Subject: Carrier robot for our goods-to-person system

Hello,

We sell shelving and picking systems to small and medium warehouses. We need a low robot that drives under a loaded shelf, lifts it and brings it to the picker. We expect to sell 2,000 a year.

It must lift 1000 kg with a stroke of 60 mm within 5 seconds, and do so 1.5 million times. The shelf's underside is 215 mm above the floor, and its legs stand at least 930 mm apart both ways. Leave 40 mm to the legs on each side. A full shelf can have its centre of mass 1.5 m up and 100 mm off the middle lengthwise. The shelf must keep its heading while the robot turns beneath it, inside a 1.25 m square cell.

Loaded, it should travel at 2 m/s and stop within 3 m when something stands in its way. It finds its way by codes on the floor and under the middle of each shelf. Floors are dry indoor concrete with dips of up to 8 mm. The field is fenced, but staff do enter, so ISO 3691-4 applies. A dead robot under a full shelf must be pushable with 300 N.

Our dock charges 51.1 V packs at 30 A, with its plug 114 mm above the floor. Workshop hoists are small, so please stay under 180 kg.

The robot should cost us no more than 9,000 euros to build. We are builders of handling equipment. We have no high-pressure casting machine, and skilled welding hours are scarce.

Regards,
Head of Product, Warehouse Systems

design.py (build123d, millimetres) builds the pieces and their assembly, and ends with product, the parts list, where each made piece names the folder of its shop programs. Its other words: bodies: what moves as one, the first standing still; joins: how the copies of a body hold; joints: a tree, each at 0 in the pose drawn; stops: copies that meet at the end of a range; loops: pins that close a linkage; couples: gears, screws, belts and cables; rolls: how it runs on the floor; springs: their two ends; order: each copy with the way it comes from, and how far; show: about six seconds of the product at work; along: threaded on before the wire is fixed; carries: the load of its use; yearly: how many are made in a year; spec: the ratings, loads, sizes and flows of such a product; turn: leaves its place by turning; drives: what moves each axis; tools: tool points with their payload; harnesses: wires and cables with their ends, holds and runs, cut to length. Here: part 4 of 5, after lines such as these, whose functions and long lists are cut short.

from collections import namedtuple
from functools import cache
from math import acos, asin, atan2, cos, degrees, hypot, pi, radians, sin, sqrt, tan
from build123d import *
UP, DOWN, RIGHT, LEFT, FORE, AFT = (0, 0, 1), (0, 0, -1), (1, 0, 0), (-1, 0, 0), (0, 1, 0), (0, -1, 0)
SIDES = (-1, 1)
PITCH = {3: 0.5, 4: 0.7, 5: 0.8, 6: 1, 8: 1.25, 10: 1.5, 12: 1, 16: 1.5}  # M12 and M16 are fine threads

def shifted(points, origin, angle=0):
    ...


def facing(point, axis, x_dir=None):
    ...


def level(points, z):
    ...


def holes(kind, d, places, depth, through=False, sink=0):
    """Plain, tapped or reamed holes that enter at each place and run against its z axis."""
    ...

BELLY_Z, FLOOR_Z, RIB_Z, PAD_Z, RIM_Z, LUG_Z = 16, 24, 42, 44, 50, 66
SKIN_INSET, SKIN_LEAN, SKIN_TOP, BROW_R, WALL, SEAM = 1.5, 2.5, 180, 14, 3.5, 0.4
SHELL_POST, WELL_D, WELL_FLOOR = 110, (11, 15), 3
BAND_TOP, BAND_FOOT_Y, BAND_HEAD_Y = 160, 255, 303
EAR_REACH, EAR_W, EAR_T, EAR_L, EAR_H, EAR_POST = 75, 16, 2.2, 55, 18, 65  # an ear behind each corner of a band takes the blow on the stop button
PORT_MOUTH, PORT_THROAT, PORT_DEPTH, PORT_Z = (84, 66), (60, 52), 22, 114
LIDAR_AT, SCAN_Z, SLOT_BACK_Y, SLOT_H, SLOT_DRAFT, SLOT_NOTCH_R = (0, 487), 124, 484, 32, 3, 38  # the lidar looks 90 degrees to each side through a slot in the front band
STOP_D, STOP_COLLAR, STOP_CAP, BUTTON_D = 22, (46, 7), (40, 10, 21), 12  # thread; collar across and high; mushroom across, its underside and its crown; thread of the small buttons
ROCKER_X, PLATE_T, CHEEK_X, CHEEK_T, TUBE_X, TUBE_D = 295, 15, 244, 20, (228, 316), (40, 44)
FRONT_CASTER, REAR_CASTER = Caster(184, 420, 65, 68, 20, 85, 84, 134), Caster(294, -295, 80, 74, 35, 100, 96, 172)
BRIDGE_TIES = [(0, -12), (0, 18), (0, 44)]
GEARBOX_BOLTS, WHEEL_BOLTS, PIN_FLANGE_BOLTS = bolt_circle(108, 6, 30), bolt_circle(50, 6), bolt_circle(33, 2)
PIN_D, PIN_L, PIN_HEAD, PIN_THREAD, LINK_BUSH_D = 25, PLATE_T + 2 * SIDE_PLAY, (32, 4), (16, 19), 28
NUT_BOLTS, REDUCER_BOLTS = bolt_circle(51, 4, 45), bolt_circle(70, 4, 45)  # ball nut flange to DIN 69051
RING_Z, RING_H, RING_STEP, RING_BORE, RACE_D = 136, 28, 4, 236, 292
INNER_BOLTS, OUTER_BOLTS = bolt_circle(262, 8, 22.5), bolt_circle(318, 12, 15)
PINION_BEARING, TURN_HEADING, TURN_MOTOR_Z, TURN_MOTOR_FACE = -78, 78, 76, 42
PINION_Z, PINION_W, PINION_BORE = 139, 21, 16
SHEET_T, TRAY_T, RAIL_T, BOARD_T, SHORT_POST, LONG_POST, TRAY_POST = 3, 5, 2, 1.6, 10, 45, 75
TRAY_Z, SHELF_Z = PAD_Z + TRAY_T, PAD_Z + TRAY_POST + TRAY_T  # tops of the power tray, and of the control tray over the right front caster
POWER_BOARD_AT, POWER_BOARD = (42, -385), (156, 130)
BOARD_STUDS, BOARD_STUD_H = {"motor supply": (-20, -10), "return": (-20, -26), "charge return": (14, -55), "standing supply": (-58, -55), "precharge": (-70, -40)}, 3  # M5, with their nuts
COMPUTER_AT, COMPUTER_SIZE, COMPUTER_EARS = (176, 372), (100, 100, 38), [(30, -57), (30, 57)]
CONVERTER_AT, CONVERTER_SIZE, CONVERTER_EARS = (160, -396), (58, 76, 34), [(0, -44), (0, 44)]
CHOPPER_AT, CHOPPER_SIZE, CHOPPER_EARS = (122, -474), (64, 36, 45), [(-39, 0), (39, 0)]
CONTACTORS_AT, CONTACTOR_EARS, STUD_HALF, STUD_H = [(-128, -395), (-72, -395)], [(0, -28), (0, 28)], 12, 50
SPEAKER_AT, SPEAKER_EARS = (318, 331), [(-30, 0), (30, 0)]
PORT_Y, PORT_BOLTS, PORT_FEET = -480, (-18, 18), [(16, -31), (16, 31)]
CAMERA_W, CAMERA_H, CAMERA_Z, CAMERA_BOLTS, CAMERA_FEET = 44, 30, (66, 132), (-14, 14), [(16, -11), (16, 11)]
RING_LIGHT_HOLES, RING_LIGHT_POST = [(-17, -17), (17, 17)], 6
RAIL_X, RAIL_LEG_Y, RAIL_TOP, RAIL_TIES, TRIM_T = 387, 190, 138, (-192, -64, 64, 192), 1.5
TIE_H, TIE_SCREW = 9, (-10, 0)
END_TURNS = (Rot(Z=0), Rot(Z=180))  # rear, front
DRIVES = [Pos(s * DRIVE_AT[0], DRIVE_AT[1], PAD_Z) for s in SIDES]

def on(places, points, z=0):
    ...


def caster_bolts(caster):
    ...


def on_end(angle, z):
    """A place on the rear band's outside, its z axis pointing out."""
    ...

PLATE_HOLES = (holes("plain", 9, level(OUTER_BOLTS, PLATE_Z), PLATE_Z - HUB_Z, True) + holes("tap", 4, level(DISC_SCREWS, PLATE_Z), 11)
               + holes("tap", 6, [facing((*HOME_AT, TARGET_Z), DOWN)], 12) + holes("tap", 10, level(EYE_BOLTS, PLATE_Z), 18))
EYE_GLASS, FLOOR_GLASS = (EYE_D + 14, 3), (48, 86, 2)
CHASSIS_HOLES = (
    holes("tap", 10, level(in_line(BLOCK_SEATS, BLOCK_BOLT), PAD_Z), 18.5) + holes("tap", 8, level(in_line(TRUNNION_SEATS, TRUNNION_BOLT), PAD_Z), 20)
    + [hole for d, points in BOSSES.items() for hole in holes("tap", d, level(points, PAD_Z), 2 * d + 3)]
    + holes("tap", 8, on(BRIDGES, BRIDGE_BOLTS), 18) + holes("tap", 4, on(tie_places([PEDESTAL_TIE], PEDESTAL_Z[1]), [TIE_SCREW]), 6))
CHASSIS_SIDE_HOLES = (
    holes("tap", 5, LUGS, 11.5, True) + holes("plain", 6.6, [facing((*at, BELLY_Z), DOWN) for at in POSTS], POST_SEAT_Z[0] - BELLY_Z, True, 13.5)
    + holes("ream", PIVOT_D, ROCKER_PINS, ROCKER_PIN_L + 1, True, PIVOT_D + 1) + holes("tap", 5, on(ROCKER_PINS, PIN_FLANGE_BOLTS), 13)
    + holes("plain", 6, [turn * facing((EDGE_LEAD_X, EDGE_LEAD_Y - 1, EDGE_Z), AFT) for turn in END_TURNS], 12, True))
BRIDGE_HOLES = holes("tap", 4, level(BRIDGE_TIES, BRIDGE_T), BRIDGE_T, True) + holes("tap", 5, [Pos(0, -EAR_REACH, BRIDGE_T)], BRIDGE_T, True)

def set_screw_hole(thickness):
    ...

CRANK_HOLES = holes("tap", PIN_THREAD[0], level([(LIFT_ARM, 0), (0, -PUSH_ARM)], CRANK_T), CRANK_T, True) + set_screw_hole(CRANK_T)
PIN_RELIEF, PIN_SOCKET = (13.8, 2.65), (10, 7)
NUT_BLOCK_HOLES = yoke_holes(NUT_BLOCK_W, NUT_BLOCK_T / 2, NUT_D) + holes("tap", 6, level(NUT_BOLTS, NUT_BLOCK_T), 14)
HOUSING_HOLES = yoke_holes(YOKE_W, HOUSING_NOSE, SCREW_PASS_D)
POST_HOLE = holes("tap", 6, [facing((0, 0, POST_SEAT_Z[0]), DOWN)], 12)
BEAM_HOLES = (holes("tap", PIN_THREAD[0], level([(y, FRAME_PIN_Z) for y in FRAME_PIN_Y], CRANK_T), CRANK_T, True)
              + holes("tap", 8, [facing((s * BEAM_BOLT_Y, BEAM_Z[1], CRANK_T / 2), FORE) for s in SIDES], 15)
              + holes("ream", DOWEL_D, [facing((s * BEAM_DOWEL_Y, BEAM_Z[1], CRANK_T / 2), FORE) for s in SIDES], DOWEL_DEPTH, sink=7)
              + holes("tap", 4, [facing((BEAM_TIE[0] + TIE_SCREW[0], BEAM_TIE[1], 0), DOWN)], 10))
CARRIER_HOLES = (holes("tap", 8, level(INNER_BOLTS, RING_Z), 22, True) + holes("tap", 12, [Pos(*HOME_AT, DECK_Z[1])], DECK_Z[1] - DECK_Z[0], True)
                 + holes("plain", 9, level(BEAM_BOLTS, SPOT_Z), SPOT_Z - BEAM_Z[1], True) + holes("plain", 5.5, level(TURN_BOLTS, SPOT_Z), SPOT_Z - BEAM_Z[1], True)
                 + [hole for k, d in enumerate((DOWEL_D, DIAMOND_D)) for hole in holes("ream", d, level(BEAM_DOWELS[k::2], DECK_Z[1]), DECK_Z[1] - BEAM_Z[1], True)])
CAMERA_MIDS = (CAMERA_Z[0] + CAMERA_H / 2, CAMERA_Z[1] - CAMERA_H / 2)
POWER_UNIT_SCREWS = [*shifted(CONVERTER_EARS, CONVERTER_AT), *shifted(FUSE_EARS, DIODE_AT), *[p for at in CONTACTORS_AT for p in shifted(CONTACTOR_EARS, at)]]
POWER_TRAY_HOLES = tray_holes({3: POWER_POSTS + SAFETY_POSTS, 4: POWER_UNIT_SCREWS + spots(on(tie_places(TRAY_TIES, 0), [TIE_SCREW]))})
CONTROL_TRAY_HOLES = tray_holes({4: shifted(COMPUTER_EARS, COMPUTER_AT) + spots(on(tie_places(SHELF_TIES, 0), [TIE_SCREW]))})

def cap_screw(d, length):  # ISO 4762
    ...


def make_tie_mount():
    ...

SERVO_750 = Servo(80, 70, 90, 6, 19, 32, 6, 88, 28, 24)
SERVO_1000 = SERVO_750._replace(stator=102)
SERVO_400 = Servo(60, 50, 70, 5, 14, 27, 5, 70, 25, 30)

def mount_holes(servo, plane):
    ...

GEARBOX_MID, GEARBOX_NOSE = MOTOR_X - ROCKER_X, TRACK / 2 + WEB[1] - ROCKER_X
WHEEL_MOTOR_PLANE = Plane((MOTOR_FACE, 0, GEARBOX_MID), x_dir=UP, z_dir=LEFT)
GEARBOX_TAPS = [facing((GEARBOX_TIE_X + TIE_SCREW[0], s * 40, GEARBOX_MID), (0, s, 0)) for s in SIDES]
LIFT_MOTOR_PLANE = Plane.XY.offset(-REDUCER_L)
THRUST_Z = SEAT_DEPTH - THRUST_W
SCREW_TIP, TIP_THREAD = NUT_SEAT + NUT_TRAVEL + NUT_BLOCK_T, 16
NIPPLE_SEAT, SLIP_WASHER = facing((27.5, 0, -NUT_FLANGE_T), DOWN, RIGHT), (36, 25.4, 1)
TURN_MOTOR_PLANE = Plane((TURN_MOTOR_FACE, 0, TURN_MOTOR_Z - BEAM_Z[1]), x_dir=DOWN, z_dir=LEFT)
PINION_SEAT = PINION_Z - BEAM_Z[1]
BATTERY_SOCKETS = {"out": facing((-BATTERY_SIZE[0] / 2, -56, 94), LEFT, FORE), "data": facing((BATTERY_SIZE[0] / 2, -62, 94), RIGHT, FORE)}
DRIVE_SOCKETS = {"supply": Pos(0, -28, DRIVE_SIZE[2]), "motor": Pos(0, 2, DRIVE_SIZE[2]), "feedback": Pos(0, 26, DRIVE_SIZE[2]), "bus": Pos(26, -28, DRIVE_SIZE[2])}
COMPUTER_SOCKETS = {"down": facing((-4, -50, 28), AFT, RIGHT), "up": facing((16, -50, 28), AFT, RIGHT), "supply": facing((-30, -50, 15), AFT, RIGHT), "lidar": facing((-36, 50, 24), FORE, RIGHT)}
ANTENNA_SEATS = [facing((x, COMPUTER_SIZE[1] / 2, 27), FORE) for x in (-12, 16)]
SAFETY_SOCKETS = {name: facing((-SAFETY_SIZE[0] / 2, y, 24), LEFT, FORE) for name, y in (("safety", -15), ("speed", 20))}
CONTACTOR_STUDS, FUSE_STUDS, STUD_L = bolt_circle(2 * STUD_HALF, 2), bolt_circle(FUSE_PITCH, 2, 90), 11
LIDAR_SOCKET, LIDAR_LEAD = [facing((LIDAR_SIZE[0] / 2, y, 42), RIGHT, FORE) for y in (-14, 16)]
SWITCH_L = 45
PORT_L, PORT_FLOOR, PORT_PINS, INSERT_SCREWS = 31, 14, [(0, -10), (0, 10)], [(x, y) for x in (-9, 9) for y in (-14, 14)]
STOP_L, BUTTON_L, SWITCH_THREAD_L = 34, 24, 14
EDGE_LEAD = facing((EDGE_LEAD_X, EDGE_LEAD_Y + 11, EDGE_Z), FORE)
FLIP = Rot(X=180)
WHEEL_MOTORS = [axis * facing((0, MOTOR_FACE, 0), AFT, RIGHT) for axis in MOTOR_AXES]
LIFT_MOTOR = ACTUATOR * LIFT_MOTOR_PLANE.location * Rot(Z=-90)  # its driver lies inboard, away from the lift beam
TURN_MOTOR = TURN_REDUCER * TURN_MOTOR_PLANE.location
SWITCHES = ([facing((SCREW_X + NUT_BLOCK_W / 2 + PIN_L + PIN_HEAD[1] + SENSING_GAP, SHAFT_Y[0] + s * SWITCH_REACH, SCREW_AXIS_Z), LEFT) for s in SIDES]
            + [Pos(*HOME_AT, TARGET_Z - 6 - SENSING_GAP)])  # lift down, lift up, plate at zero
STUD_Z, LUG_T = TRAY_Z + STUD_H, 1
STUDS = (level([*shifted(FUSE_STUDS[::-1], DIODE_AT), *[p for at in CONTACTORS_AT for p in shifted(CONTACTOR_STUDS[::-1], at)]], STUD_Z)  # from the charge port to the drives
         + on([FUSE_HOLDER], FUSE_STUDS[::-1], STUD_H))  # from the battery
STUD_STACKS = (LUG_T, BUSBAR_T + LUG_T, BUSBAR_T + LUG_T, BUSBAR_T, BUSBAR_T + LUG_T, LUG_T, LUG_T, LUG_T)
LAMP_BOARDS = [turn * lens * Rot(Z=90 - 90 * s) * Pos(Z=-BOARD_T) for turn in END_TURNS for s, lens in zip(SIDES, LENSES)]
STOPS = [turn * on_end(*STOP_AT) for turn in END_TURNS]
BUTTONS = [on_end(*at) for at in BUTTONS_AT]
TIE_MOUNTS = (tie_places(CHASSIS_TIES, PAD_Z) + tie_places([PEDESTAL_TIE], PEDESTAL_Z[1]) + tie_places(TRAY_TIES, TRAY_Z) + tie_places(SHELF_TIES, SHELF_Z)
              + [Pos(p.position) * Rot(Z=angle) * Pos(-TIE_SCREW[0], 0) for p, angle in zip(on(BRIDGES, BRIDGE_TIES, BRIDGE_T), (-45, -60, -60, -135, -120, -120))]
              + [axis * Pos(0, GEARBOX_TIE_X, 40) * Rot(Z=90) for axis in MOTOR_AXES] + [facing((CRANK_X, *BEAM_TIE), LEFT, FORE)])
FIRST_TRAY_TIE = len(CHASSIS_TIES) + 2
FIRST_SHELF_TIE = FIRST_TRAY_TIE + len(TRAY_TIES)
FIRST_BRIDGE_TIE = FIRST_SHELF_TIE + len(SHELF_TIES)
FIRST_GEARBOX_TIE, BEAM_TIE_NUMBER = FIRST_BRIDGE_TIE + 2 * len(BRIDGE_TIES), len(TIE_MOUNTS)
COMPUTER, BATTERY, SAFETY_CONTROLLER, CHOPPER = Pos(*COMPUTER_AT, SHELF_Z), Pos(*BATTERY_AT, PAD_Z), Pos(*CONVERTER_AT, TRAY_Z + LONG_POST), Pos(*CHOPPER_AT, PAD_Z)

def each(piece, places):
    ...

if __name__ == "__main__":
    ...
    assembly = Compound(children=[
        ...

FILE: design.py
        *each(cap_screw(4, 8), level(POWER_UNIT_SCREWS, TRAY_Z + 3) + on([COMPUTER], COMPUTER_EARS, 3)),  # Unit screw
        *each(make_tie_mount(), TIE_MOUNTS),  # Tie mount
        *each(cap_screw(4, 8), on(TIE_MOUNTS, [TIE_SCREW], 3)),  # Tie mount screw
    ])


# ================================================================ wiring
# The sockets of the two main boards from J1 on, each with its nets from pin 1 on.
DRIVE_BUS = "+24VD GND CANH CANL SAFE1 SAFE2"
TRUNK = "+24VF GND CANH CANL TEST1 CHAIN1 TEST2 CHAIN2 FIELD1 FIELD2 EDGEF EDGEC LAMPL LAMPR WAKE HOME STOPOK VSENSE CASE1 CASE2 CASE3 CASE4 LOW HIGH"
POWER_SOCKETS = {
    "motor supply": ("stud", "VMOT"), "return": ("stud", "GND"), "charge return": ("stud", "GND"), "standing supply": ("stud", "VBAT"), "precharge": ("stud", "VMID"),
    "left drive": ("XT60", "GND VLEFT"), "right drive": ("XT60", "GND VRIGHT"), "chopper": ("XT60", "GND VDUMP"),
    "lift": ("Mini-Fit", "GND GND +24VL GND CANH CANL VLIFT VLIFT - SAFE1 SAFE2 +24VH"), "turn": ("Mini-Fit", "GND +24VL GND CANH CANL +24VL GND VTURN - SAFE1 SAFE2 +24VH - HOME"),
    "left bus": ("XH", DRIVE_BUS), "right bus": ("XH", DRIVE_BUS), "converter": ("VH", "+24V GND VCONV GND"), "coils": ("PH", "COIL1 GND +24VD MIRROR1 COIL2 GND MIRROR1 MIRROR2"),
    "trunk": ("Micro-Fit", TRUNK), "safety": ("Micro-Fit", "+24VS GND TEST1 TEST2 STOP1 STOP2 FIELD1 FIELD2 EDGEF EDGEC +24VB SAFE1 SAFE2 COIL1 COIL2 MIRROR2 PRE RESET EDGER STOPOK"),
    "rear band": ("Micro-Fit", "+24VF LAMPL +24VF LAMPR CHAIN1 STOP1 CHAIN2 STOP2 WAKE GND +24VF RESET VFREE1 VFREE2"), "rear edge": ("PH", "EDGER EDGEC"),
    "speed": ("Micro-Fit", "+24VH GND LEFTA LEFTB RIGHTA RIGHTB CANH CANL DOCK FREE CASE1 CASE2 CASE3 CASE4 LOW HIGH"),
    "left motor": ("Micro-Fit", "+24VD LEFTA LEFTB BRAKEL GND BRAKEM"), "right motor": ("Micro-Fit", "+24VD RIGHTA RIGHTB BRAKER GND GND"), "pilot": ("XH", "PILOT DOCK")}
CONTROL_SOCKETS = {
    "trunk": ("Micro-Fit", TRUNK), "front band": ("Micro-Fit", "+24VF LAMPL +24VF LAMPR TEST1 CHAIN1 TEST2 CHAIN2"),
    "lidar": ("PH", "CASE1 +24VF CASE2 CASE3 FIELD1 FIELD2 GND CASE4"),  # the order of an 8-pin M12 safety plug: 2 supply, 7 return, 5 and 6 the safety outputs
    "computer": ("Micro-Fit", "+24VF GND CANH CANL"), "battery": ("XH", "WAKE GND CANH CANL"),
    "centre": ("Micro-Fit", "+24VF GND LOW +24VF GND HIGH +24VF LIGHTD +24VF LIGHTU"), "front edge": ("PH", "EDGEF EDGEC"), "speaker": ("XH", "SPKP SPKN")}
COLOURS = {"GND": "black", "+24V": "orange", "+5V": "pink", "VSENSE": "violet", "V": "red", "CANH": "yellow", "CANL": "green", "STOP": "brown", "SAFE": "brown", "COIL": "grey", "L": "blue", "": "white"}
FROM_PIN_1, EDGE_PINS = range(1, 25), (1, 3)  # a three-pole M5 plug has no pin 2
LED_RETURNS = {"LAMP": ">LAMP", "LIGHT": ">LIGHT"}  # left and right, up and down share one board


def colour(net):
    return next(shade for start, shade in COLOURS.items() if net.startswith(start))


def header(name, **more):
    """A socket of the power board, or of the control board if only that has it."""
    board, sockets = ("Power board-1", POWER_SOCKETS) if name in POWER_SOCKETS else ("Control board-1", CONTROL_SOCKETS)
    return {"board": board, "ref": f"J{list(sockets).index(name) + 1}", **more}


def pins(name, *numbers):
    """Pin and net of those pins of a board's socket, or of all."""
    nets = {**CONTROL_SOCKETS, **POWER_SOCKETS}[name][1].split()
    return [(n, nets[n - 1]) for n in numbers or range(1, len(nets) + 1)]


def terminal(copy, by, place, **more):
    return {"on": copy, "by": by, "at": list(place.position), "out": list(place.z_axis.direction), "row": list(place.x_axis.direction), **more}


def lead(copy, place, pitch=2):
    return terminal(copy, "lead", place, pitch=pitch)


def lug(copy, stud, out):
    return {"on": copy, "by": "ring M6", "at": list((STUDS[stud] * Pos(Z=STUD_STACKS[stud] - LUG_T)).position), "out": out, "row": UP}


def board_lug(name, out):
    return header(name, by="ring M5", at=[*shifted([BOARD_STUDS[name]], POWER_BOARD_AT)[0], TRAY_Z + SHORT_POST + BOARD_T + BOARD_STUD_H], out=out, row=UP)


def small_board(copy):
    return {"board": copy, "ref": "J1"}


def passing(place):
    return {"at": list(place.position), "along": list(place.x_axis.direction)}


def tied(n, bundle):
    return {"tie": f"Tie mount-{n}", **passing(TIE_MOUNTS[n - 1] * Pos(Z=TIE_H + bundle / 2))}


def taped(n, along):
    """On the back of a lamp board's upper arm."""
    return {"by": "tape", "on": f"Lamp board-{n}", **passing(LAMP_BOARDS[n - 1] * Pos(along, -42 if n % 2 else 42, -3))}


def on_lip(n, angle):
    """Taped to the inside of a band, under its top edge."""
    return {"by": "tape", "on": BANDS[n], **passing(END_TURNS[n - 1] * on_end(angle, BAND_TOP - 7) * Pos(Z=-WALL - 4.5))}


def railed(n, bundle, first=1, last=4):
    return {f"rail {k}": {"tie": f"Cable rail-{n}", "at": [SIDES[n - 1] * (RAIL_X + RAIL_T / 2), y, RAIL_TOP + TRIM_T + bundle / 2], "along": FORE} for k, y in enumerate(RAIL_TIES[first - 1:last], first)}


def fork(at, along):
    return {"at": at, "along": list(Vector(along).normalized())}


def wires(start, end, contacts, size, amps, to=FROM_PIN_1):
    """to gives the pins at the far end."""
    return [[net + LED_RETURNS.get(net[:-1], ""), f"{start}.{pin}", f"{end}.{k}", f"{size} {colour(net)}", amps] for k, (pin, net) in zip(to, contacts)]


def cable(kind, d, start, end, contacts, amps, first=1):
    """amps is the current of its supply cores, or of each core in turn."""
    loads = amps if isinstance(amps, tuple) else [amps if net.startswith(("+", "GND")) else 0.1 for _, net in contacts]
    cores = [[net, str(pin), str(k), colour(net), load] for k, ((pin, net), load) in enumerate(zip(contacts, loads), first)]
    return {"kind": f"{len(cores)}x{kind}", "d": d, "from": start, "to": end, "cores": cores}


def braid(*via):
    return {"via": list(via), "cover": "braid"}


def harness(name, after, ends, runs, holds=None, wires=(), cables=()):
    return {"name": name, "after": after, "ends": ends, "holds": holds or {}, "runs": runs, "wires": list(wires), "cables": list(cables)}


BUS_CABLE, DRIVE_CABLE, FLEX_DRIVE_CABLE = ("0.25 twisted-pair cable", 4.4), ("0.25 twisted-pair cable", 5.9), ("0.25 twisted-pair robot cable", 5.4)
SENSOR_CABLE, MAIN_WIRE, LINK_WIRE, WHEEL_WIRE = ("0.14 robot cable", 3.5), "10 mm2 silicone", "6 mm2 silicone", "4 mm2 silicone"  # in 180 C silicone these wires are good for 75, 54 and 42 A
RAIL_PITCH = RAIL_TIES[1] - RAIL_TIES[0] + 0.5
ALONG_RAIL = ["rail 1", RAIL_PITCH, "rail 2", RAIL_PITCH, "rail 3", RAIL_PITCH, "rail 4"]
ALONG_LIP, LIP_TO_ARM = ["lip 1", 120, "lip 2", 120, "lip 3", 120, "lip 4"], 111
CAMERAS_IN, TRAYS_IN, DRIVES_IN, BATTERY_IN, BANDS_IN = "Bracket screw-1", "Tray screw-1", "Lug screw-1", "Battery screw-1", "Band screw-8"
LIDAR_IN, REAR_SHELL_ON = "Lug screw-5", "Shell screw-4"
BANDS, SMALL_BUTTONS = {1: "Rear band-1", 2: "Front band-1"}, {"start": "Push button-1", "release": "Release button-1"}
SAFETY_AMPS = {"+24VS": 2.9, "GND": 0.3, "+24VB": 1, "+24VH": 1.2}


def wheel_harnesses(n, hand, feed_length, bus_length, brake_length):
    s, drive = SIDES[n - 1], {name: DRIVES[n - 1] * place for name, place in DRIVE_SOCKETS.items()}
    unit, board_x = f"Wheel drive-{n}", POWER_BOARD_AT[0] + s * 56
    feed = harness(
        f"{hand} drive feed".capitalize(), DRIVES_IN,
        {"power": header(f"{hand} drive", keyed="by lead length", mm2=4), "bus": header(f"{hand} bus"), "supply": terminal(unit, "XT60", drive["supply"], mm2=4),
         "can": terminal(unit, "JST XH 6", drive["bus"])},
        [["power", 73, "fork"], ["bus", 80, "fork"], braid("fork", feed_length, (s * 200, -330, 128), "tie"), ["tie", 140, (s * 296, -210, 128), "supply"],
         ["tie", bus_length, (s * 296 + 18, -212, 126), "can"]],
        {"fork": fork((board_x + s * 48, -332, 126), (s, 0.2, 0)), "tie": tied(FIRST_BRIDGE_TIE + len(BRIDGE_TIES) * (n - 1) + 1, 11)},
        wires("power", "supply", pins(f"{hand} drive"), WHEEL_WIRE, 22.5), [cable(*DRIVE_CABLE, "bus", "can", pins(f"{hand} bus"), 0.7)])
    outlet = WHEEL_MOTORS[n - 1] * Pos(0, 46, -SERVO_1000.stator - SERVO_1000.brake - 2)
    cores = {str(k): list((outlet * Pos(X=x)).position) for k, x in enumerate((-15, -10, -5, *range(1, 5), *range(9, 15)), 1)}  # phases, encoder cable, brake and safe tracks
    motor = harness(
        f"{hand} motor leads".capitalize(), DRIVES_IN,
        {"motor": terminal(f"Wheel encoder-{n}", "lead", outlet, pins=cores), "phases": terminal(unit, "MR60", drive["motor"], mm2=4),
         "feedback": terminal(unit, "Micro-Fit 2x2", drive["feedback"]), "board": header(f"{hand} motor", keyed="by lead length")},
        [braid("motor", 169, "tie"), braid("tie", 235, (s * 240, -110, 135), (s * 275, -146, 128), "phases"), ["tie", 200, (s * 256, -90, 134), (s * 276, -120, 122), "feedback"],
         ["tie", 320, (s * 222, -80, 130), (s * 252, -200, 118), "bridge", brake_length, (s * 195, -313, 122), (POWER_BOARD_AT[0] + s * 60, -318, 110), "board"]],
        {"tie": tied(FIRST_GEARBOX_TIE + n - 1, 13), "bridge": tied(FIRST_BRIDGE_TIE + len(BRIDGE_TIES) * n - 1, 4.8)},
        wires("phases", "motor", list(enumerate(("PHASE1", "PHASE2", "PHASE3"), 1)), WHEEL_WIRE, 23),
        [cable("0.14 screened robot cable", 4.2, "feedback", "motor", list(enumerate(("+5V", "GND", "DATA+", "DATA-"), 1)), 0.5, first=4),
         cable("0.14 screened robot cable", 4.8, "board", "motor", pins(f"{hand} motor"), (0.1, 0.02, 0.02, 0.5, 0.1, 0.5), first=8)])
    return [feed, motor]


def band_holds(n, left, right):
    holds = {f"lip {k}": on_lip(n, angle) for k, angle in enumerate((-21, -7, 7, 21), 1)}
    return holds | {f"{hand} {name}": taped(board, along) for hand, board in (("left", left), ("right", right)) for name, along in (("arm", -70), ("end", 45))}


def to_lamp(hand, sx, sy):
    return [f"{hand} arm", 116, f"{hand} end", 80, (sx * 366, sy * 322, 128), hand]


def band_wires(socket_name, ends):
    return [wire for end, numbers in ends.items() for wire in wires("board", end, pins(socket_name, *numbers), "AWG24", 0.06)]


# Supply rails
#   VBAT    battery through the 50 A main fuse beside it: 51.1 V; feeds the contactors, the converter through F6 (7.5 A), and the brake release through F12 (2 A)
#           the charge port feeds it through the charge diode, so the port is never live, and a hand charger runs a robot whose battery is dead
#   VMID    VBAT behind the first contactor: charges the drives' capacitors through F9 (2 A), relay K1 and a PTC before the second one closes
#   VMOT    VBAT behind both contactors: 45 A, 80 A for 3 s; F1 and F2 (25 A) to the wheel drives, F3 (15 A) to the lift, F4 (10 A) to the turntable,
#           F5 (25 A) to the brake chopper, which takes the braking energy when the battery is full or cut off
#   +24V    converter: 7.3 A of its 10, in four branches
#   +24VF   1.4 A on F7 (2.5 A): control board, computer, lidar, lamps and limit switches
#   +24VD   1.7 A on F8 (2.5 A): logic of the wheel drives, safe encoder tracks, mirror contacts
#   +24VL   1.3 A on F10 (2.5 A): logic of the lift and turn motors, plate zero switch
#   +24VS   2.9 A on F11 (5 A): safety controller, and behind it the coils and two outputs of 2 A: +24VB (1 A, wheel brakes) and +24VH (1.2 A, lift and turn brakes)
#   +5V and +3V3    regulators on the control board: 1 A and 0.2 A; the cameras take 5 V from the computer's USB
# Drivers and inputs
#   wheel motors and their encoders: Wheel drive-1 and -2, by the motor leads; supply, CAN, SAFE1 and SAFE2 by the drive feeds
#   wheel brakes (BRAKEL, BRAKER) and the encoders' safe tracks (LEFTA, LEFTB, RIGHTA, RIGHTB): straight to the power board, past the drives
#   lift and turn motors, their encoders and brakes: the driver in each motor, by the lift leads and the turn leads
#   plate zero switch: HOME, by the turn leads and the trunk; lift limit switches: LOW and HIGH, and ring lights: Q3 and Q4, by the front loom
#   lamps: Q1 and Q2; speaker: U6; start button: one pole for WAKE of the battery's management, one for RESET of the safety controller
# Safety controller
#   stop buttons (TEST, CHAIN, STOP: two channels through both) and safety edges (EDGEF, EDGER): it drops SAFE1 and SAFE2, on which every drive ramps down and shuts off its torque (SS1),
#           and after the ramp the brakes' supplies and both contactors (COIL1, COIL2); it starts again on RESET, if both mirror contacts have closed (MIRROR2)
#   lidar (FIELD1, FIELD2): the same ramp, but the contactors stay in; at rest it takes the shortest field, allows backing and turning at creep speed, and goes on when the field is clear
#   it picks the lidar's field by two of the four lines CASE1 to CASE4, from the wheels' safe tracks and the lift's switches, and stops a robot that runs too fast for its field:
#           0.2 m up to 0.3 m/s, 1 m up to 1 m/s, 3 m above; 880 wide with the lift down (LOW and not HIGH), to pass between a shelf's legs, else as wide as the shelf, with its legs cut out
#   it holds backing to 0.1 m/s, from which even a dead stop can't tip the load
#   the control board merely reads its state (STOPOK, CAN)
# Brake release: the latching button and relay K2 put the two wheel brakes in series across VBAT (25 V each), whatever has tripped or failed on 24 V,
#   and FREE keeps the drives off. The lift's brake stays on, and 250 N push the loaded robot.
# Charging: the dock ties DOCK to its minus, which tells the robot that it is in. The dock is live only while it sees R5 on PILOT;
#   K3 opens that loop as soon as SAFE1 frees the drives, and the short pins part 6 mm before the power pins.
HARNESSES = [
    harness("Battery", BATTERY_IN,
            {"pack": terminal("Battery-1", "SB50", BATTERY * BATTERY_SOCKETS["out"], after=REAR_SHELL_ON), "fuse in": lug("Fuse holder-1", 6, RIGHT), "fuse out": lug("Fuse holder-1", 7, (-0.8, -0.6, 0)),
             "busbar": lug("Charge diode-1", 1, LEFT), "board": board_lug("return", LEFT)},
            [braid("pack", 73, "split", 195, (-335, 284, 140), "front"), braid("split", 108, (-266, 320, 138), "fuse in"), ["fuse out", 110, "front"], braid("rear", 69, "bridge", 160, *ALONG_RAIL, 44, "front"),
             ["rear", 84, "busbar"], ["rear", 300, (-160, -405, 130), (-60, -411, 120), "board"]],
            {"split": fork((-222, 304, 137), LEFT), "front": fork((-384, 235, 141), (-0.25, -1, 0.3)), **railed(1, 13.6), "bridge": tied(FIRST_BRIDGE_TIE, 13.6), "rear": fork((-250, -360, 126), (1, -1, 0))},
            [["VPACK", "pack.1", "fuse in.1", f"{MAIN_WIRE} red", 48], ["VBAT", "fuse out.1", "busbar.1", f"{MAIN_WIRE} red", 48], ["GND", "pack.2", "board.1", f"{MAIN_WIRE} black", 48]]),
    *[harness(name.capitalize(), BATTERY_IN, {"contactor": lug(contactor, stud, out), "board": board_lug(name, LEFT)}, [["contactor", *way, "board"]],
              wires=wires("board", "contactor", pins(name), size, amps))
      for name, contactor, stud, out, way, size, amps in (("motor supply", "Contactor-2", 5, RIGHT, [75], MAIN_WIRE, 45),
                                                          ("precharge", "Contactor-2", 4, AFT, [80, (-76, -428, 86)], LINK_WIRE, 1.3),
                                                          ("standing supply", "Contactor-1", 2, AFT, [148, (-112, -440, 88)], LINK_WIRE, 5.2))],
    *[harness(f"Charge {pole}", BATTERY_IN, {"port": lead("Charge port-1", facing((s * (PORT_THROAT[0] / 2 - 1), PORT_Y - 9, PORT_Z), (s, 0, 0), UP)), "stud": stud},
              [["port", *way, "stud"]], wires=wires("port", "stud", [(1, net)], LINK_WIRE, 30))
      for pole, s, net, stud, way in (("plus", -1, "VCHARGE", lug("Charge diode-1", 0, AFT), [175, (-140, -478, 108)]), ("minus", 1, "GND", board_lug("charge return", AFT), [84]))],
    harness("Pilot leads", BATTERY_IN, {"port": lead("Charge port-1", facing((PORT_THROAT[0] / 2 - 1, PORT_Y - 9, PORT_Z - 14), RIGHT, UP)), "board": header("pilot")},
            [{"via": ["port", 100, (66, -480, 100), "board"], "cover": "twisted"}], wires=wires("board", "port", pins("pilot"), "AWG24", 0.02)),
    harness("Chopper leads", DRIVES_IN, {"unit": lead("Brake chopper-1", CHOPPER * Pos(22, 0, CHOPPER_SIZE[2]), 6), "board": header("chopper", keyed="by lead length", mm2=4)},
            [["unit", 120, (122, -448, 128), "board"]], wires=wires("board", "unit", pins("chopper"), WHEEL_WIRE, 5)),
    harness("Converter leads", TRAYS_IN, {"unit": lead("Converter-1", facing((CONVERTER_AT[0] - CONVERTER_SIZE[0] / 2, -372, TRAY_Z + 18), LEFT, FORE), 3), "board": header("converter")},
            [["unit", 75, (124, -374, 84), (114, -380, 96), "board"]], wires=wires("board", "unit", pins("converter"), "AWG16 silicone", 7.3)),
    *[harness(f"{name} leads".capitalize(), TRAYS_IN, {"unit": terminal("Safety controller-1", f"Micro-Fit 2x{len(pins(name)) // 2}", SAFETY_CONTROLLER * SAFETY_SOCKETS[name]), "board": header(name)},
              [["board", 75, "unit"]], wires=[[net, f"board.{pin}", f"unit.{pin}", f"AWG{20 if net == '+24VS' else 22} {colour(net)}", SAFETY_AMPS.get(net, 0.15)] for pin, net in pins(name)])
      for name in SAFETY_SOCKETS],
    harness("Coil leads", TRAYS_IN,
            {"board": header("coils"), **{f"coil {n}": lead(f"Contactor-{n}", Pos(*at) * Rot(Z=45) * facing((22, 0, TRAY_Z + 30), RIGHT, UP)) for n, at in enumerate(CONTACTORS_AT, 1)}},
            [["coil 1", 110, (-72, -362, 84), (-38, -368, 88), "board"], ["coil 2", 48, (-38, -372, 86), "board"]],
            wires=wires("board", "coil 1", pins("coils", 1, 2, 3, 4), "AWG24", 0.13) + wires("board", "coil 2", pins("coils", 5, 6, 7, 8), "AWG24", 0.13)),
    *wheel_harnesses(1, "left", 240, 150, 320), *wheel_harnesses(2, "right", 150, 155, 235),
    harness("Lift leads", TRAYS_IN, {"motor": lead("Lift encoder-1", LIFT_MOTOR * Pos(0, 25, -140) * FLIP, 2.6), "board": header("lift")},
            [braid("motor", 130, (-68, -292, 64), "tie", 135, (22, -312, 95), (22, -330, 120), "board")], {"tie": tied(FIRST_TRAY_TIE, 10)},
            wires("board", "motor", pins("lift", 1, 2, 7, 8), "AWG18 silicone", 6), [cable(*FLEX_DRIVE_CABLE, "board", "motor", pins("lift", 3, 4, 5, 6, 10, 11, 12), 0.7, first=5)]),
    harness("Turn leads", TRAYS_IN,
            {"motor": lead("Turn encoder-1", TURN_MOTOR * Pos(0, 37, -103), 2.6), "zero": lead("Proximity switch-3", SWITCHES[2] * Pos(Z=-SWITCH_L) * FLIP, 1.2), "board": header("turn")},
            [braid("motor", 290, (96, -150, 62), (116, -262, 56), "tie", 135, (50, -312, 95), (52, -330, 120), "board"), ["zero", 90, (112, -25, 112), "beam", 285, (116, -170, 74), (116, -270, 66), "tie"]],
            {"tie": tied(FIRST_TRAY_TIE + 1, 10), "beam": tied(BEAM_TIE_NUMBER, 3.5)}, wires("board", "motor", pins("turn", 1, 8), "AWG18 silicone", 8),
            [cable(*FLEX_DRIVE_CABLE, "board", "motor", pins("turn", 2, 3, 4, 5, 10, 11, 12), 0.5, first=3), cable(*SENSOR_CABLE, "board", "zero", pins("turn", 6, 7, 14), 0.1)]),
    harness("Trunk", DRIVES_IN, {"rear": header("trunk"), "front": {"board": "Control board-1", "ref": "J1"}},
            [["rear", 290, (112, -360, 140), (200, -364, 144), "bridge", 160, *ALONG_RAIL[:5], 129, "front"]], {"bridge": tied(FIRST_BRIDGE_TIE + len(BRIDGE_TIES), 9.8), **railed(2, 9.8, last=3)},
            cables=[cable("0.25 twisted-pair cable", 9.8, "rear", "front", pins("trunk"), 1.4)]),
    harness("Speaker lead", DRIVES_IN, {"board": header("speaker"), "unit": lead("Speaker-1", Pos(*SPEAKER_AT, PAD_Z) * facing((23, 0, 13), RIGHT, FORE))},
            [{"via": ["unit", 165, (372, 290, 60), (376, 222, 82), "board"], "cover": "twisted"}], wires=wires("board", "unit", pins("speaker"), "AWG24", 0.3)),
    harness("Lidar network", LIDAR_IN, {"computer": terminal("Computer-1", "RJ45", COMPUTER * COMPUTER_SOCKETS["lidar"]), "unit": lead("Lidar-1", Pos(*LIDAR_AT, PAD_Z) * LIDAR_LEAD)},
            [braid("unit", 190, (82, 494, 86), (100, 464, 102), (110, 464, 140), "computer")], cables=[{"kind": "Cat6", "d": 5, "from": "unit", "to": "computer"}]),
    harness("Front loom", CAMERAS_IN,
            {**{f"{name} plug": header(name) for name in ("computer", "battery", "lidar", "centre")}, "edge plug": header("front edge"),
             "computer": terminal("Computer-1", "Micro-Fit 2x2", COMPUTER * COMPUTER_SOCKETS["supply"], keyed="by lead length"),
             "battery": terminal("Battery-1", "Micro-Fit 2x2", BATTERY * BATTERY_SOCKETS["data"], after=BATTERY_IN, keyed="by lead length"),
             "lidar": terminal("Lidar-1", "M12 8", Pos(*LIDAR_AT, PAD_Z) * LIDAR_SOCKET, after=LIDAR_IN), "edge": terminal("Safety edge-2", "M5 3", END_TURNS[1] * EDGE_LEAD),
             **{f"{name} camera": lead(f"Code camera-{n}", facing((CAMERA_W / 2 + 6, 0, z), RIGHT, FORE)) for n, name, z in zip((1, 2), ("down", "up"), CAMERA_MIDS)},
             **{name: terminal("Computer-1", "USB-A", COMPUTER * COMPUTER_SOCKETS[name], keyed="either port serves") for name in ("down", "up")},
             "down light": small_board("Ring light-1"), "up light": small_board("Ring light-2"),
             **{name: lead(f"Proximity switch-{n}", SWITCHES[n - 1] * Pos(Z=-SWITCH_L) * FLIP, 1.2) for n, name in ((1, "low"), (2, "high"))}},
            [["centre plug", 125, "board"], ["computer plug", 105, "board"], ["battery plug", 95, "board"], ["lidar plug", 77, "board"], ["edge plug", 70, "board"],
             braid("board", 60, "pedestal", 57, "fork"), ["fork", 63, "shelf", 92, "battery"], ["shelf", 80, "computer"], ["fork", 130, "side", 95, "nose", 145, (120, 458, 133), (112, 470, 100), "lidar"],
             ["nose", 185, (108, 456, 110), (88, 462, 60), "edge"], ["fork", 105, (212, 277, 126), "drop"], ["down", 80, "drop"], ["up", 72, "drop"],
             braid("drop", 64, "corner", 39, "switch", 63, "bay"), ["switch", 105, "high"], ["bay", 110, "low"],
             ["bay", 140, "cameras", 100, "down camera"], ["cameras", 120, "up camera"], ["bay", 125, "lights", 98, "down light"], ["lights", 160, (4, 38, 75), (0, 35, 125), "up light"]],
            {"board": fork((338, 218, 122), (0, 1, 0.3)), "pedestal": tied(FIRST_TRAY_TIE - 1, 12), "fork": fork((272, 286, 136), (-1, 0.1, 0)), "shelf": tied(FIRST_SHELF_TIE, 8),
             "side": tied(FIRST_SHELF_TIE + 1, 6), "nose": tied(FIRST_SHELF_TIE + 2, 6), "drop": fork((195, 272, 95), (-0.2, 0, -1)), "corner": tied(1, 10),
             "switch": fork((120, 252, 59), (-1, -1, 0)), "bay": tied(2, 9), "cameras": tied(3, 7), "lights": tied(4, 2.5)},
            [*wires("centre plug", "down light", pins("centre", 7, 8), "AWG26", 0.02), *wires("centre plug", "up light", pins("centre", 9, 10), "AWG26", 0.02),
             *wires("edge plug", "edge", pins("front edge"), "AWG26", 0.01, EDGE_PINS)],
            [cable(*SENSOR_CABLE, "centre plug", "low", pins("centre", 1, 2, 3), 0.1), cable(*SENSOR_CABLE, "centre plug", "high", pins("centre", 4, 5, 6), 0.1),
             cable(*BUS_CABLE, "computer plug", "computer", pins("computer"), 0.5), cable(*BUS_CABLE, "battery plug", "battery", pins("battery"), 0.1),
             cable("0.14 cable", 4.8, "lidar plug", "lidar", pins("lidar"), 0.25),
             *[{"kind": "USB cable", "d": 4, "from": f"{name} camera", "to": name, "amps": 0.2} for name in ("down", "up")]]),
    harness("Rear edge", DRIVES_IN, {"board": header("rear edge"), "edge": terminal("Safety edge-1", "M5 3", EDGE_LEAD)},
            [{"via": ["edge", 55, "tie", 110, (0, -452, 86), "board"], "cover": "twisted"}], {"tie": tied(5, 3)}, wires("board", "edge", pins("rear edge"), "AWG26", 0.01, EDGE_PINS)),
    # Each band is wired on the bench and has one plug, on a lead long enough to reach it with the band drawn off.
    harness("Rear band", "Push button nut-2",
            {"board": header("rear band", after=BANDS_IN), "left": small_board("Lamp board-1"), "right": small_board("Lamp board-2"), "stop": lead("Stop button-1", STOPS[0] * Pos(Z=-STOP_L) * FLIP),
             **{name: lead(button, place * Pos(Z=-BUTTON_L) * FLIP) for (name, button), place in zip(SMALL_BUTTONS.items(), BUTTONS)}},
            [braid("board", 130, (82, -425, 140), "split", 92, "lip 4", LIP_TO_ARM, "right arm"), to_lamp("right", 1, -1), ["right arm", 105, (290, -378, 134), "stop"],
             ["right arm", 100, (268, -402, 112), "start"], ["right arm", 105, (278, -392, 112), "release"], ["split", 88, *ALONG_LIP[4::-1], LIP_TO_ARM, *to_lamp("left", -1, -1)]],
            {**band_holds(1, 1, 2), "split": fork((112, -462, 153), AFT)},
            band_wires("rear band", {"left": (1, 2), "right": (3, 4), "stop": (5, 6, 7, 8), "start": (9, 10, 11, 12)}) + wires("board", "release", pins("rear band", 13, 14), "AWG24", 0.62)),
    harness("Front band", "Stop button nut-2",
            {"board": header("front band", after=BANDS_IN), "left": small_board("Lamp board-4"), "right": small_board("Lamp board-3"), "stop": lead("Stop button-2", STOPS[1] * Pos(Z=-STOP_L) * FLIP)},
            [braid("board", 130, (370, 160, 110), "rail 4", 182, (370, 265, 156), "right end"), to_lamp("right", 1, 1),
             ["right arm", LIP_TO_ARM, *ALONG_LIP, LIP_TO_ARM, *to_lamp("left", -1, 1)], ["left arm", 105, (-290, 378, 134), "stop"]],
            {**band_holds(2, 4, 3), "rail 4": {**railed(2, 5.4, first=4)["rail 4"], "after": BANDS_IN}},
            band_wires("front band", {"left": (1, 2), "right": (3, 4), "stop": (5, 6, 7, 8)})),
]


# ================================================================ product
def copies(name, *numbers):
    return [f"{name}-{n}" for n in numbers]


def run(name, first, last):
    return copies(name, *range(first, last + 1))


def batch(name, size, n):
    """The n-th set of that many copies."""
    return run(name, size * (n - 1) + 1, size * n)


def dowel_pairs(first, last):
    return run("Dowel", first, last) + run("Diamond pin", first, last)


def thread(male, d, pitch, start, end):
    return {"male": male, "d": d, "pitch": pitch, "from": list(start), "to": list(end)}


def tapped(table):
    return [thread(False, h.d, PITCH[h.d], h.at, Vector(h.at) + Vector(h.along) * h.depth) for h in table if h.kind == "tap"]


def studs(points):
    return [thread(True, 6, 1, (*at, STUD_H), (*at, STUD_H + STUD_L)) for at in points]


def made(name, material, finish, table=(), threads=()):
    return {name: {"folder": name.lower().replace(" ", "_"), "material": material, "finish": finish, "threads": [*tapped(table), *threads]}}


def bought(what, finish, material, grams, threads=()):
    return {"bought": what, "finish": finish, "material": material, "grams": grams, "threads": list(threads)}

def servo_pieces(name, what, grams):
    looks = (("stator", "black paint"), ("rotor", "steel"), ("brake", "dark grey paint"), ("encoder", "black plastic"))
    return {f"{name} {part}": bought(what, finish, "steel", g) for (part, finish), g in zip(looks, grams)}


def post_piece(length, grams, d=3, metal="brass"):
    return bought(f"hexagon standoff M{d} x {length}, male-female", {"steel": "zinc steel"}.get(metal, metal), metal, grams,
                  [thread(True, d, PITCH[d], (0, 0, 0), (0, 0, -d - 2)), thread(False, d, PITCH[d], (0, 0, length), (0, 0, length - 2 * d - 1))])


def caster_pieces(name, caster, kg, grams):
    what = f"twin-wheel swivel caster for driverless trucks, {caster.d} mm, {caster.trail} mm trail, polyurethane, {kg} kg at 2.3 m/s"
    return {f"{name} plate": bought(what, "zinc steel", "steel", grams[0], tapped(holes("tap", 8, level(caster_bolts(caster), 0), 8))),
            f"{name} fork": bought(what, "zinc steel", "steel", grams[1]), f"{name} wheel": bought(what, "#b5482a plastic", "polyurethane on steel", grams[2])}


# The A356 castings are heat-treated to T6
S355, A356, A5052, SILVER, BLACK = "structural steel S355", "aluminium A356", "aluminium 5052-H32", "#d9dadb paint", "#1d1d1f plastic"
WHEEL_GEARBOX = "right-angle planetary wheel gearbox 14:1, 75 Nm, 400 kg, paired taper roller bearings, lip seal"
LIFT_GEARBOX, TURN_GEARBOX = "in-line planetary reducer size 80, 10:1, 40 Nm, with keyed hollow output 14 mm", "right-angle planetary reducer size 60, 16:1, 40 Nm"
BALL_SCREW, THRUST_PAIR = "ball screw 25 x 10, Ca 29 kN, with machined end, and centre-flange nut 40 x 100 with wipers and grease nipple", "matched pair of angular contact ball bearings 7204, 20 x 47 x 28"
SLEWING_RING = "sealed four-point slewing ring bearing 236 x 355 x 28, module 2.5, 140 hardened teeth, 100 kN axial, 5 kNm"  # made to order, to these ratings
STOP_BUTTON = "emergency stop button 22 mm with 40 mm mushroom and collar, 2 NC, 24 V 3 A"
CHARGE_PORT = "docking charge connector 60 V 40 A with two last-make pilot contacts and leads"
# Screws of M6 and over are class 10.9. Screws in metal are set with medium thread locker, and the link pins with a strong one.
# Liquid locker cracks ABS and PC: the screws that bear on them have a polyamide patch to DIN 267-28 instead, and those of bands and shells are seated with 0.5 Nm.
SCREWS = {"Lamp screw": "TAPPING 2.9x9.5", "Band screw": "ISO7380 M5x12", "Shell screw": "ISO7380 M5x12", "Disc screw": "ISO10642 M4x12", "End screw": "ISO10642 M6x16",
          "Hub set screw": "ISO4026 M8x10", "Dowel": "ISO2338 6x24", "Switch nut": "ISO4035 M12x1", "Terminal nut": "ISO4032 M6", "Stop screw": "ISO10642 M10x20",
          "Post screw": "ISO10642 M6x25", "Shaft bearing inner": "BEARING 6205", "Shaft bearing outer": "BEARING 6205",
          **{f"{name} screw": f"ISO4762 {size}" for name, size in {
              "Plate": "M8x35", "Home target": "M6x10", "Rocker pin": "M5x16", "Gearbox": "M6x25", "Motor": "M6x20", "Wheel": "M6x16", "Bridge": "M8x25", "Caster": "M8x25",
              "Block": "M10x30", "Trunnion": "M8x30", "Nut": "M6x20", "Reducer": "M6x30", "Beam": "M8x20", "Ring": "M8x30", "Turn drive": "M5x16", "Camera": "M3x8",
              "Ring light": "M3x6", "Port": "M5x12", "Port insert": "M3x6", "Bracket": "M5x12", "Rail": "M5x12", "Battery": "M6x16", "Lug": "M5x12", "Ear": "M4x10", "Tray": "M5x12", "Guard": "M5x12",
              "Board": "M3x6", "Unit": "M4x8", "Tie mount": "M4x8"}.items()}}
PIECES = {
    **made("Chassis", A356, SILVER, CHASSIS_HOLES + CHASSIS_SIDE_HOLES), **made("Shell", "ABS V0", SILVER), **made("Front shell", "ABS V0", SILVER),
    **made("Rear band", "ABS V0", BLACK), **made("Front band", "ABS V0", BLACK),
    **made("Left lens", "PC", "#d3e2ff plastic"), **made("Right lens", "PC", "#d3e2ff plastic"),
    **made("Plate", A356, "#1b1b1c paint", PLATE_HOLES), **made("Centre disc", A5052, "#9a9693 paint"),
    **made("Mat", "rubber NBR", "#4f4c4b plastic"),  # its face is bare matt rubber
    **made("Rocker plate", S355, "zinc steel"), **made("Rocker cheek", S355, "zinc steel"), **made("Rocker hub", S355, "zinc steel"), **made("Caster pad", S355, "zinc steel"),
    **made("Caster bridge", S355, "zinc steel", BRIDGE_HOLES), **made("Rocker pin", "alloy steel 42CrMo4", "blackened steel"),
    **made("Spring lug", S355, "zinc steel"), **made("Rocker spring", "spring steel", "steel"), **made("Spring cap", "mild steel S235", "zinc steel"),
    **made("Wheel hub", "cast iron", "dark grey paint"), **made("Tyre", "TPU", "#b5482a plastic"),
    **made("Cross shaft", "alloy steel 42CrMo4", "blackened steel"), **made("Bell crank", S355, "zinc steel", CRANK_HOLES),
    **made("Lever", S355, "zinc steel", set_screw_hole(PLATE_T)), **made("Link", S355, "zinc steel"), **made("Tie rod", S355, "zinc steel"),
    **made("Link pin", "case-hardening steel 16MnCr5", "steel", threads=[thread(True, 16, PITCH[16], (0, 0, PIN_L + PIN_RELIEF[1]), (0, 0, PIN_L + PIN_THREAD[1]))]),
    **made("Bearing block", S355, "zinc steel"), **made("Trunnion block", S355, "zinc steel"), **made("Nut block", S355, "zinc steel", NUT_BLOCK_HOLES),
    **made("Screw housing", "aluminium 6061-T6", "aluminium", HOUSING_HOLES), **made("Bearing spacer", "mild steel S235", "blackened steel"),
    **made("Guide post", "steel C45", "steel", POST_HOLE), **made("End washer", "mild steel S235", "zinc steel"),
    **made("Cover tube", "aluminium 6061-T6", "aluminium"), **made("Stop washer", S355, "zinc steel"),
    **made("Lift beam", S355, "zinc steel", BEAM_HOLES), **made("Ring carrier", A356, "aluminium", CARRIER_HOLES), **made("Pinion", "case-hardening steel 16MnCr5", "steel"),
    **made("Camera bracket", A5052, "aluminium"), **made("Switch bracket", A5052, "aluminium"), **made("Port bracket", S355, "zinc steel"),
    **made("Cable rail", A5052, "aluminium"), **made("Power tray", A5052, "aluminium", POWER_TRAY_HOLES), **made("Control tray", A5052, "aluminium", CONTROL_TRAY_HOLES),
    **made("Splash guard", A5052, "aluminium"), **made("Busbar", "copper", "tin"), **made("Power board", "FR4", "green plastic"), **made("Control board", "FR4", "green plastic"),
    **made("Lamp board", "FR4", "white plastic"), **made("Ring light", "FR4", "white plastic"),
    **{name: {"bought": what} for name, what in SCREWS.items()},
    **{name: {"bought": SCREWS[name], "finish": "zinc steel"} for name in ("Band screw", "Shell screw", "Port insert screw")},
    **servo_pieces("Wheel", "servo motor 48 V 1000 W, 3.18 Nm, 4000 rpm at most, 80 flange, with safety encoder (serial, and two 24 V tracks) and 3 Nm 24 V 12 W spring brake rated for stops of 3 kJ", (2250, 900, 560, 150)),
    **servo_pieces("Lift", "integrated servo motor 48 V 750 W, 2.39 Nm, with CAN driver, two-channel safe stop, spring brake and encoder", (1900, 750, 500, 150)),
    "Lift driver": bought("integrated servo motor 48 V 750 W, 2.39 Nm, with CAN driver, two-channel safe stop, spring brake and encoder", "aluminium", "aluminium", 200),
    **servo_pieces("Turn", "integrated servo motor 48 V 400 W, 1.27 Nm, with CAN driver, two-channel safe stop, spring brake and encoder", (900, 350, 300, 200)),
    "Wheel gearbox": bought(WHEEL_GEARBOX, "#3c4a5c paint", "steel", 2650, tapped(holes("tap", 6, level(GEARBOX_BOLTS, 0), 11) + holes("tap", 4, GEARBOX_TAPS, 9) + mount_holes(SERVO_1000, WHEEL_MOTOR_PLANE))),
    "Wheel gearbox output": bought(WHEEL_GEARBOX, "steel", "steel", 950, tapped(holes("tap", 6, level(WHEEL_BOLTS, GEARBOX_NOSE), 10))),
    "Wheel gearbox input": bought(WHEEL_GEARBOX, "steel", "steel", 150),
    "Lift reducer": bought(LIFT_GEARBOX, "#3c4a5c paint", "steel", 1800, tapped(holes("tap", 6, level(REDUCER_BOLTS, 0), 12) + mount_holes(SERVO_750, LIFT_MOTOR_PLANE))),
    "Lift reducer output": bought(LIFT_GEARBOX, "steel", "steel", 150), "Lift reducer input": bought(LIFT_GEARBOX, "steel", "steel", 140),
    "Turn reducer": bought(TURN_GEARBOX, "#3c4a5c paint", "steel", 1350, tapped(holes("tap", 5, level(REDUCER_BOLTS, 0), 10) + mount_holes(SERVO_400, TURN_MOTOR_PLANE))),
    "Turn reducer output": bought(TURN_GEARBOX, "steel", "steel", 270, tapped(holes("tap", 6, [Pos(Z=PINION_SEAT + PINION_W - 0.5)], 15))),
    "Turn reducer input": bought(TURN_GEARBOX, "steel", "steel", 60),
    "Ball screw": bought(BALL_SCREW, "steel", "steel", 1000, [thread(True, 20, 1, (0, 0, THRUST_Z - 8), (0, 0, THRUST_Z + 1)), *tapped(holes("tap", 10, [Pos(Z=SCREW_TIP)], TIP_THREAD))]),
    "Ball nut": bought(BALL_SCREW, "steel", "steel", 680, tapped(holes("tap", 6, [NIPPLE_SEAT], 6))),
    "Grease nipple": bought(BALL_SCREW, "zinc steel", "steel", 6, [thread(True, 6, 1, (0, 0, 0), (0, 0, -5.5))]),
    "Spiral cover": bought("telescopic spiral spring cover 27 x 38, 100 open, 20 closed", "blackened steel", "spring steel", 45),
    "Slip washer": bought("PTFE-faced thrust washer 25.4 x 36 x 1", "bronze", "bronze", 4),
    "Spring bolt": bought("shoulder screw ISO 7379 10 x 100, M8", "blackened steel", "steel", 76, [thread(True, 8, PITCH[8], (0, 0, 0), (0, 0, -13))]),
    "Thrust bearing inner": bought(THRUST_PAIR, "steel", "steel", 70), "Thrust bearing outer": bought(THRUST_PAIR, "steel", "steel", 150),
    "Lock nut": bought("self-locking bearing lock nut KM4, M20 x 1", "blackened steel", "steel", 20, [thread(False, 20, 1, (0, 0, 0), (0, 0, 6))]),
    "Support washer": bought("hardened support washer DIN 988, 20 x 28 x 2", "steel", "steel", 5),
    "Link bush": bought("PTFE-lined bronze bush 25 x 28 x 15", "bronze", "bronze", 15),
    "Pivot bush": bought("flanged PTFE-lined bronze bush 20 x 23 x 21.5", "bronze", "bronze", 22),
    "Guide bush": bought("PTFE-lined bronze bush 25 x 28 x 30", "bronze", "bronze", 30),
    "Slewing ring inner": bought(SLEWING_RING, "steel", "steel", 3900),
    "Slewing ring gear": bought(SLEWING_RING, "steel", "steel", 5200, tapped(holes("tap", 8, level(shifted(OUTER_BOLTS, (0, 0), -PINION_BEARING), RING_H - RING_STEP), RING_H - RING_STEP))),
    **caster_pieces("Caster", FRONT_CASTER, 400, (520, 480, 570)), **caster_pieces("Rear caster", REAR_CASTER, 600, (700, 590, 900)),
    "Battery": bought("lithium-ion battery pack 51.1 V 27.9 Ah in a steel case, with BMS protection, thermistors and CAN", "#28527a paint", "steel", 11000),
    "Shoulder screw": bought("slotted shoulder screw DIN 923 M6 x 4", "zinc steel", "steel", 6, [thread(True, 6, 1, (0, 0, 0), (0, 0, -9))]),
    "Wheel drive": bought("servo drive 24-80 V, 30 A, 60 A peak, CAN, two-channel safe stop (SS1, STO)", "black paint", "aluminium", 520),
    "Safety controller": bought("safety controller PL e, 24 V, for stop buttons, scanner and 8k2 edges, with speed monitor for two encoders, four field-select outputs, CAN, and instant and delayed safe outputs of 2 A each", "yellow plastic", "PC", 160),
    "Brake chopper": bought("brake chopper 62 V with 1.5 ohm resistor, 3 kJ a stop, with leads", "aluminium", "aluminium", 240),
    "Charge diode": bought("ideal diode module 80 V 60 A, M6 studs", "black paint", "aluminium", 130, studs(FUSE_STUDS)),
    "Eye glass": bought(f"toughened anti-reflection cover glass, {EYE_GLASS[0]} x {EYE_GLASS[1]}", "clear", "glass", 185),
    "Floor glass": bought("toughened anti-reflection cover glass, {} x {} x {}".format(*FLOOR_GLASS), "clear", "glass", 22),
    "Edge trim": bought("self-adhesive edge trim for 2 mm sheet", "black plastic", "rubber EPDM", 11),
    "Converter": bought("DC-DC converter 36-72 V to 24 V 240 W, with leads", "aluminium", "aluminium", 330),
    "Contactor": bought("sealed DC contactor 100 A with mirror contact, suppressed coil 24 V 3 W", "black plastic", "PBT", 190, studs(CONTACTOR_STUDS)),
    "Fuse holder": bought("bolt-down fuse holder 80 V, M6 studs", "black plastic", "PBT", 70, studs(FUSE_STUDS)),
    "Main fuse": bought("bolt-down fuse 50 A 70 V", "#c0281e plastic", "copper", 5),
    "Computer": bought("fanless navigation computer 24 V 12 W with Wi-Fi and CAN", "dark grey paint", "aluminium", 520,
                       [thread(True, 6.35, 0.7, p.position, (p * Pos(Z=6)).position) for p in ANTENNA_SEATS]),
    "Antenna": bought("Wi-Fi stub antenna, SMA", "black plastic", "ABS", 7, [thread(False, 6.35, 0.7, (0, 0, 0), (0, 0, 7))]),
    "Lidar": bought("2D safety lidar PL d, 24 V 6 W, 270 degrees, 3 m field, six field sets chosen by four inputs, two safety outputs, M12 8-pin plug and Ethernet, 80 x 80 x 95", "black plastic", "aluminium", 600),
    "Speaker": bought("boxed speaker 8 ohm 2 W", "black plastic", "ABS", 25),
    "Code camera": bought("USB code camera 5 V 1 W with lens and lead", "grey paint", "aluminium", 95,
                          tapped(holes("tap", 3, level(RING_LIGHT_HOLES, RING_LIGHT_POST), RING_LIGHT_POST) + holes("tap", 3, [facing((CAMERA_W / 2, y, -CAMERA_H / 2), RIGHT) for y in CAMERA_BOLTS], 7))),
    "Proximity switch": bought("inductive proximity sensor M12, 4 mm range, 24 V PNP", "nickel", "brass", 25, [thread(True, 12, 1, (0, 0, 0), (0, 0, 4 - SWITCH_L))]),
    "Charge port": bought(CHARGE_PORT, "#0e0e0f plastic", "PBT", 90, tapped(holes("tap", 5, [facing((x, 0, 0), DOWN) for x in PORT_BOLTS], 11) + holes("tap", 3, level(INSERT_SCREWS, PORT_FLOOR), 8))),
    "Charge contact": bought(CHARGE_PORT, "nickel", "brass", 6), "Pilot contact": bought(CHARGE_PORT, "nickel", "brass", 0.5),
    "Safety edge": bought("pressure-sensitive safety edge 11 x 14 with 8k2 end resistor and M5 socket, self-adhesive", "#55504f plastic", "rubber EPDM", 120),
    "Stop button": bought(STOP_BUTTON, "aluminium", "aluminium", 50, [thread(True, STOP_D, 1, (0, 0, 0), (0, 0, -SWITCH_THREAD_L))]),
    "Stop button cap": bought(STOP_BUTTON, "#c8222a plastic", "PC", 14),
    "Stop button nut": bought("panel nut M22 x 1", "nickel", "brass", 4, [thread(False, STOP_D, 1, (0, 0, 0), (0, 0, 3))]),
    **{name: bought(f"metal push button 12 mm, {what}", finish, "stainless steel", 9, [thread(True, BUTTON_D, 0.75, (0, 0, 0), (0, 0, -SWITCH_THREAD_L))])
       for name, what, finish in (("Push button", "2 NO, 24 V 2 A", "stainless steel"), ("Release button", "latching, 1 NO, 60 V DC 2 A", "#1d1d1f paint"))},
    "Push button nut": bought("panel nut M12 x 0.75", "nickel", "brass", 2, [thread(False, BUTTON_D, 0.75, (0, 0, 0), (0, 0, 3))]),
    "Short standoff": post_piece(SHORT_POST, 2), "Long standoff": post_piece(LONG_POST, 10), "Tray standoff": post_piece(TRAY_POST, 34, 5),
    "Diamond pin": bought("diamond locating pin with small head, hardened, shank 6 p6 x 13, head 5 f7 x 9", "steel", "steel", 4),
    "Band standoff": post_piece(EAR_POST, 28, 5, "steel"), "Shell standoff": post_piece(SHELL_POST, 47, 5, "steel"),
    "Tie mount": bought("screw-down cable tie mount", "white plastic", "PA6", 1),
}

HANDS = {1: "left", 2: "right"}
QUARTERS = {1: "front left", 2: "front right", 3: "rear left", 4: "rear right"}


def motor_case(name, n=1):
    return [f"{name} {part}-{n}" for part in ("stator", "brake", "encoder")]


def caster_part(part, n):
    return f"Caster {part}-{n}" if n < 3 else f"Rear caster {part}-{n - 2}"


def whole_caster(n):
    return [caster_part(part, n) for part in ("plate", "fork", "wheel")]


def tie_mounts(first, last):
    return run("Tie mount", first, last), run("Tie mount screw", first, last)


BODIES = {
    "chassis": ["Chassis-1"],
    "lift frame": ["Ring carrier-1", *run("Lift beam", 1, 2), *run("Beam screw", 1, 4), *dowel_pairs(7, 8), *run("Guide bush", 1, 2), *run("Link pin", 5, 8), "Slewing ring inner-1",
                   *run("Ring screw", 1, 8), "Turn reducer-1", *motor_case("Turn"), *run("Turn drive screw", 1, 8), "Proximity switch-3", "Switch nut-5",
                   f"Tie mount-{BEAM_TIE_NUMBER}", f"Tie mount screw-{BEAM_TIE_NUMBER}"],
    "plate": ["Plate-1", "Slewing ring gear-1", "Mat-1", "Eye glass-1", "Centre disc-1", *run("Disc screw", 1, 6), *run("Plate screw", 1, 12), "Home target screw-1"],
    "pinion": ["Pinion-1", "Turn reducer output-1", "End washer-1", "End screw-1"],
    "turn rotor": ["Turn rotor-1", "Turn reducer input-1"],
    "front shaft": ["Cross shaft-1", *run("Bell crank", 1, 2), *run("Lever", 1, 2), *copies("Hub set screw", 1, 2, 5, 6), *copies("Link pin", 1, 2, 9, 10),
                    *run("Link bush", 13, 14), *run("Shaft bearing inner", 1, 2)],
    "rear shaft": ["Cross shaft-2", *run("Bell crank", 3, 4), *run("Hub set screw", 3, 4), *copies("Link pin", 3, 4, 11, 12), *run("Shaft bearing inner", 3, 4)],
    "actuator": ["Screw housing-1", "Cover tube-1", "Thrust bearing outer-1", "Bearing spacer-1", "Lift reducer-1", *run("Reducer screw", 1, 4), *motor_case("Lift"), "Lift driver-1",
                 *batch("Motor screw", 4, 3), *run("Link pin", 15, 16)],
    "ball nut": ["Nut block-1", "Ball nut-1", "Grease nipple-1", *run("Nut screw", 1, 4), *run("Link pin", 13, 14)],
    "ball screw": ["Ball screw-1", "Support washer-1", "Thrust bearing inner-1", "Lock nut-1", "Slip washer-1", "Stop washer-1", "Stop screw-1", "Lift reducer output-1"],
    "lift rotor": ["Lift rotor-1", "Lift reducer input-1"],
}
for n, hand in HANDS.items():
    BODIES[f"{hand} rocker"] = [f"Rocker plate-{n}", f"Rocker cheek-{n}", f"Rocker hub-{n}", f"Caster pad-{n}", f"Spring lug-{n}", *batch("Pivot bush", 2, n), f"Wheel gearbox-{n}",
                                *batch("Gearbox screw", 6, n), *motor_case("Wheel", n), *batch("Motor screw", 4, n), f"Caster plate-{n}", *batch("Caster screw", 4, n),
                                f"Tie mount-{FIRST_GEARBOX_TIE + n - 1}", f"Tie mount screw-{FIRST_GEARBOX_TIE + n - 1}"]
    BODIES[f"{hand} wheel"] = [f"Wheel hub-{n}", f"Tyre-{n}", f"Wheel gearbox output-{n}", *batch("Wheel screw", 6, n)]
    BODIES[f"{hand} rotor"] = [f"Wheel rotor-{n}", f"Wheel gearbox input-{n}"]
    BODIES[f"{hand} tie rod"] = [f"Tie rod-{n}", *batch("Link bush", 2, 4 + n)]
for n, quarter in QUARTERS.items():
    BODIES[f"{quarter} link"] = [f"Link-{n}", *batch("Link bush", 2, n)]
    BODIES[f"{quarter} swivel"] = [caster_part("fork", n)]
    BODIES[f"{quarter} caster"] = [caster_part("wheel", n)]


def joint(name, kind, parent, place, axis, child=None, **more):
    return {"name": name, "type": kind, "on": parent, "moves": child or name, "at": list(place.position), "axis": list(axis), **more}
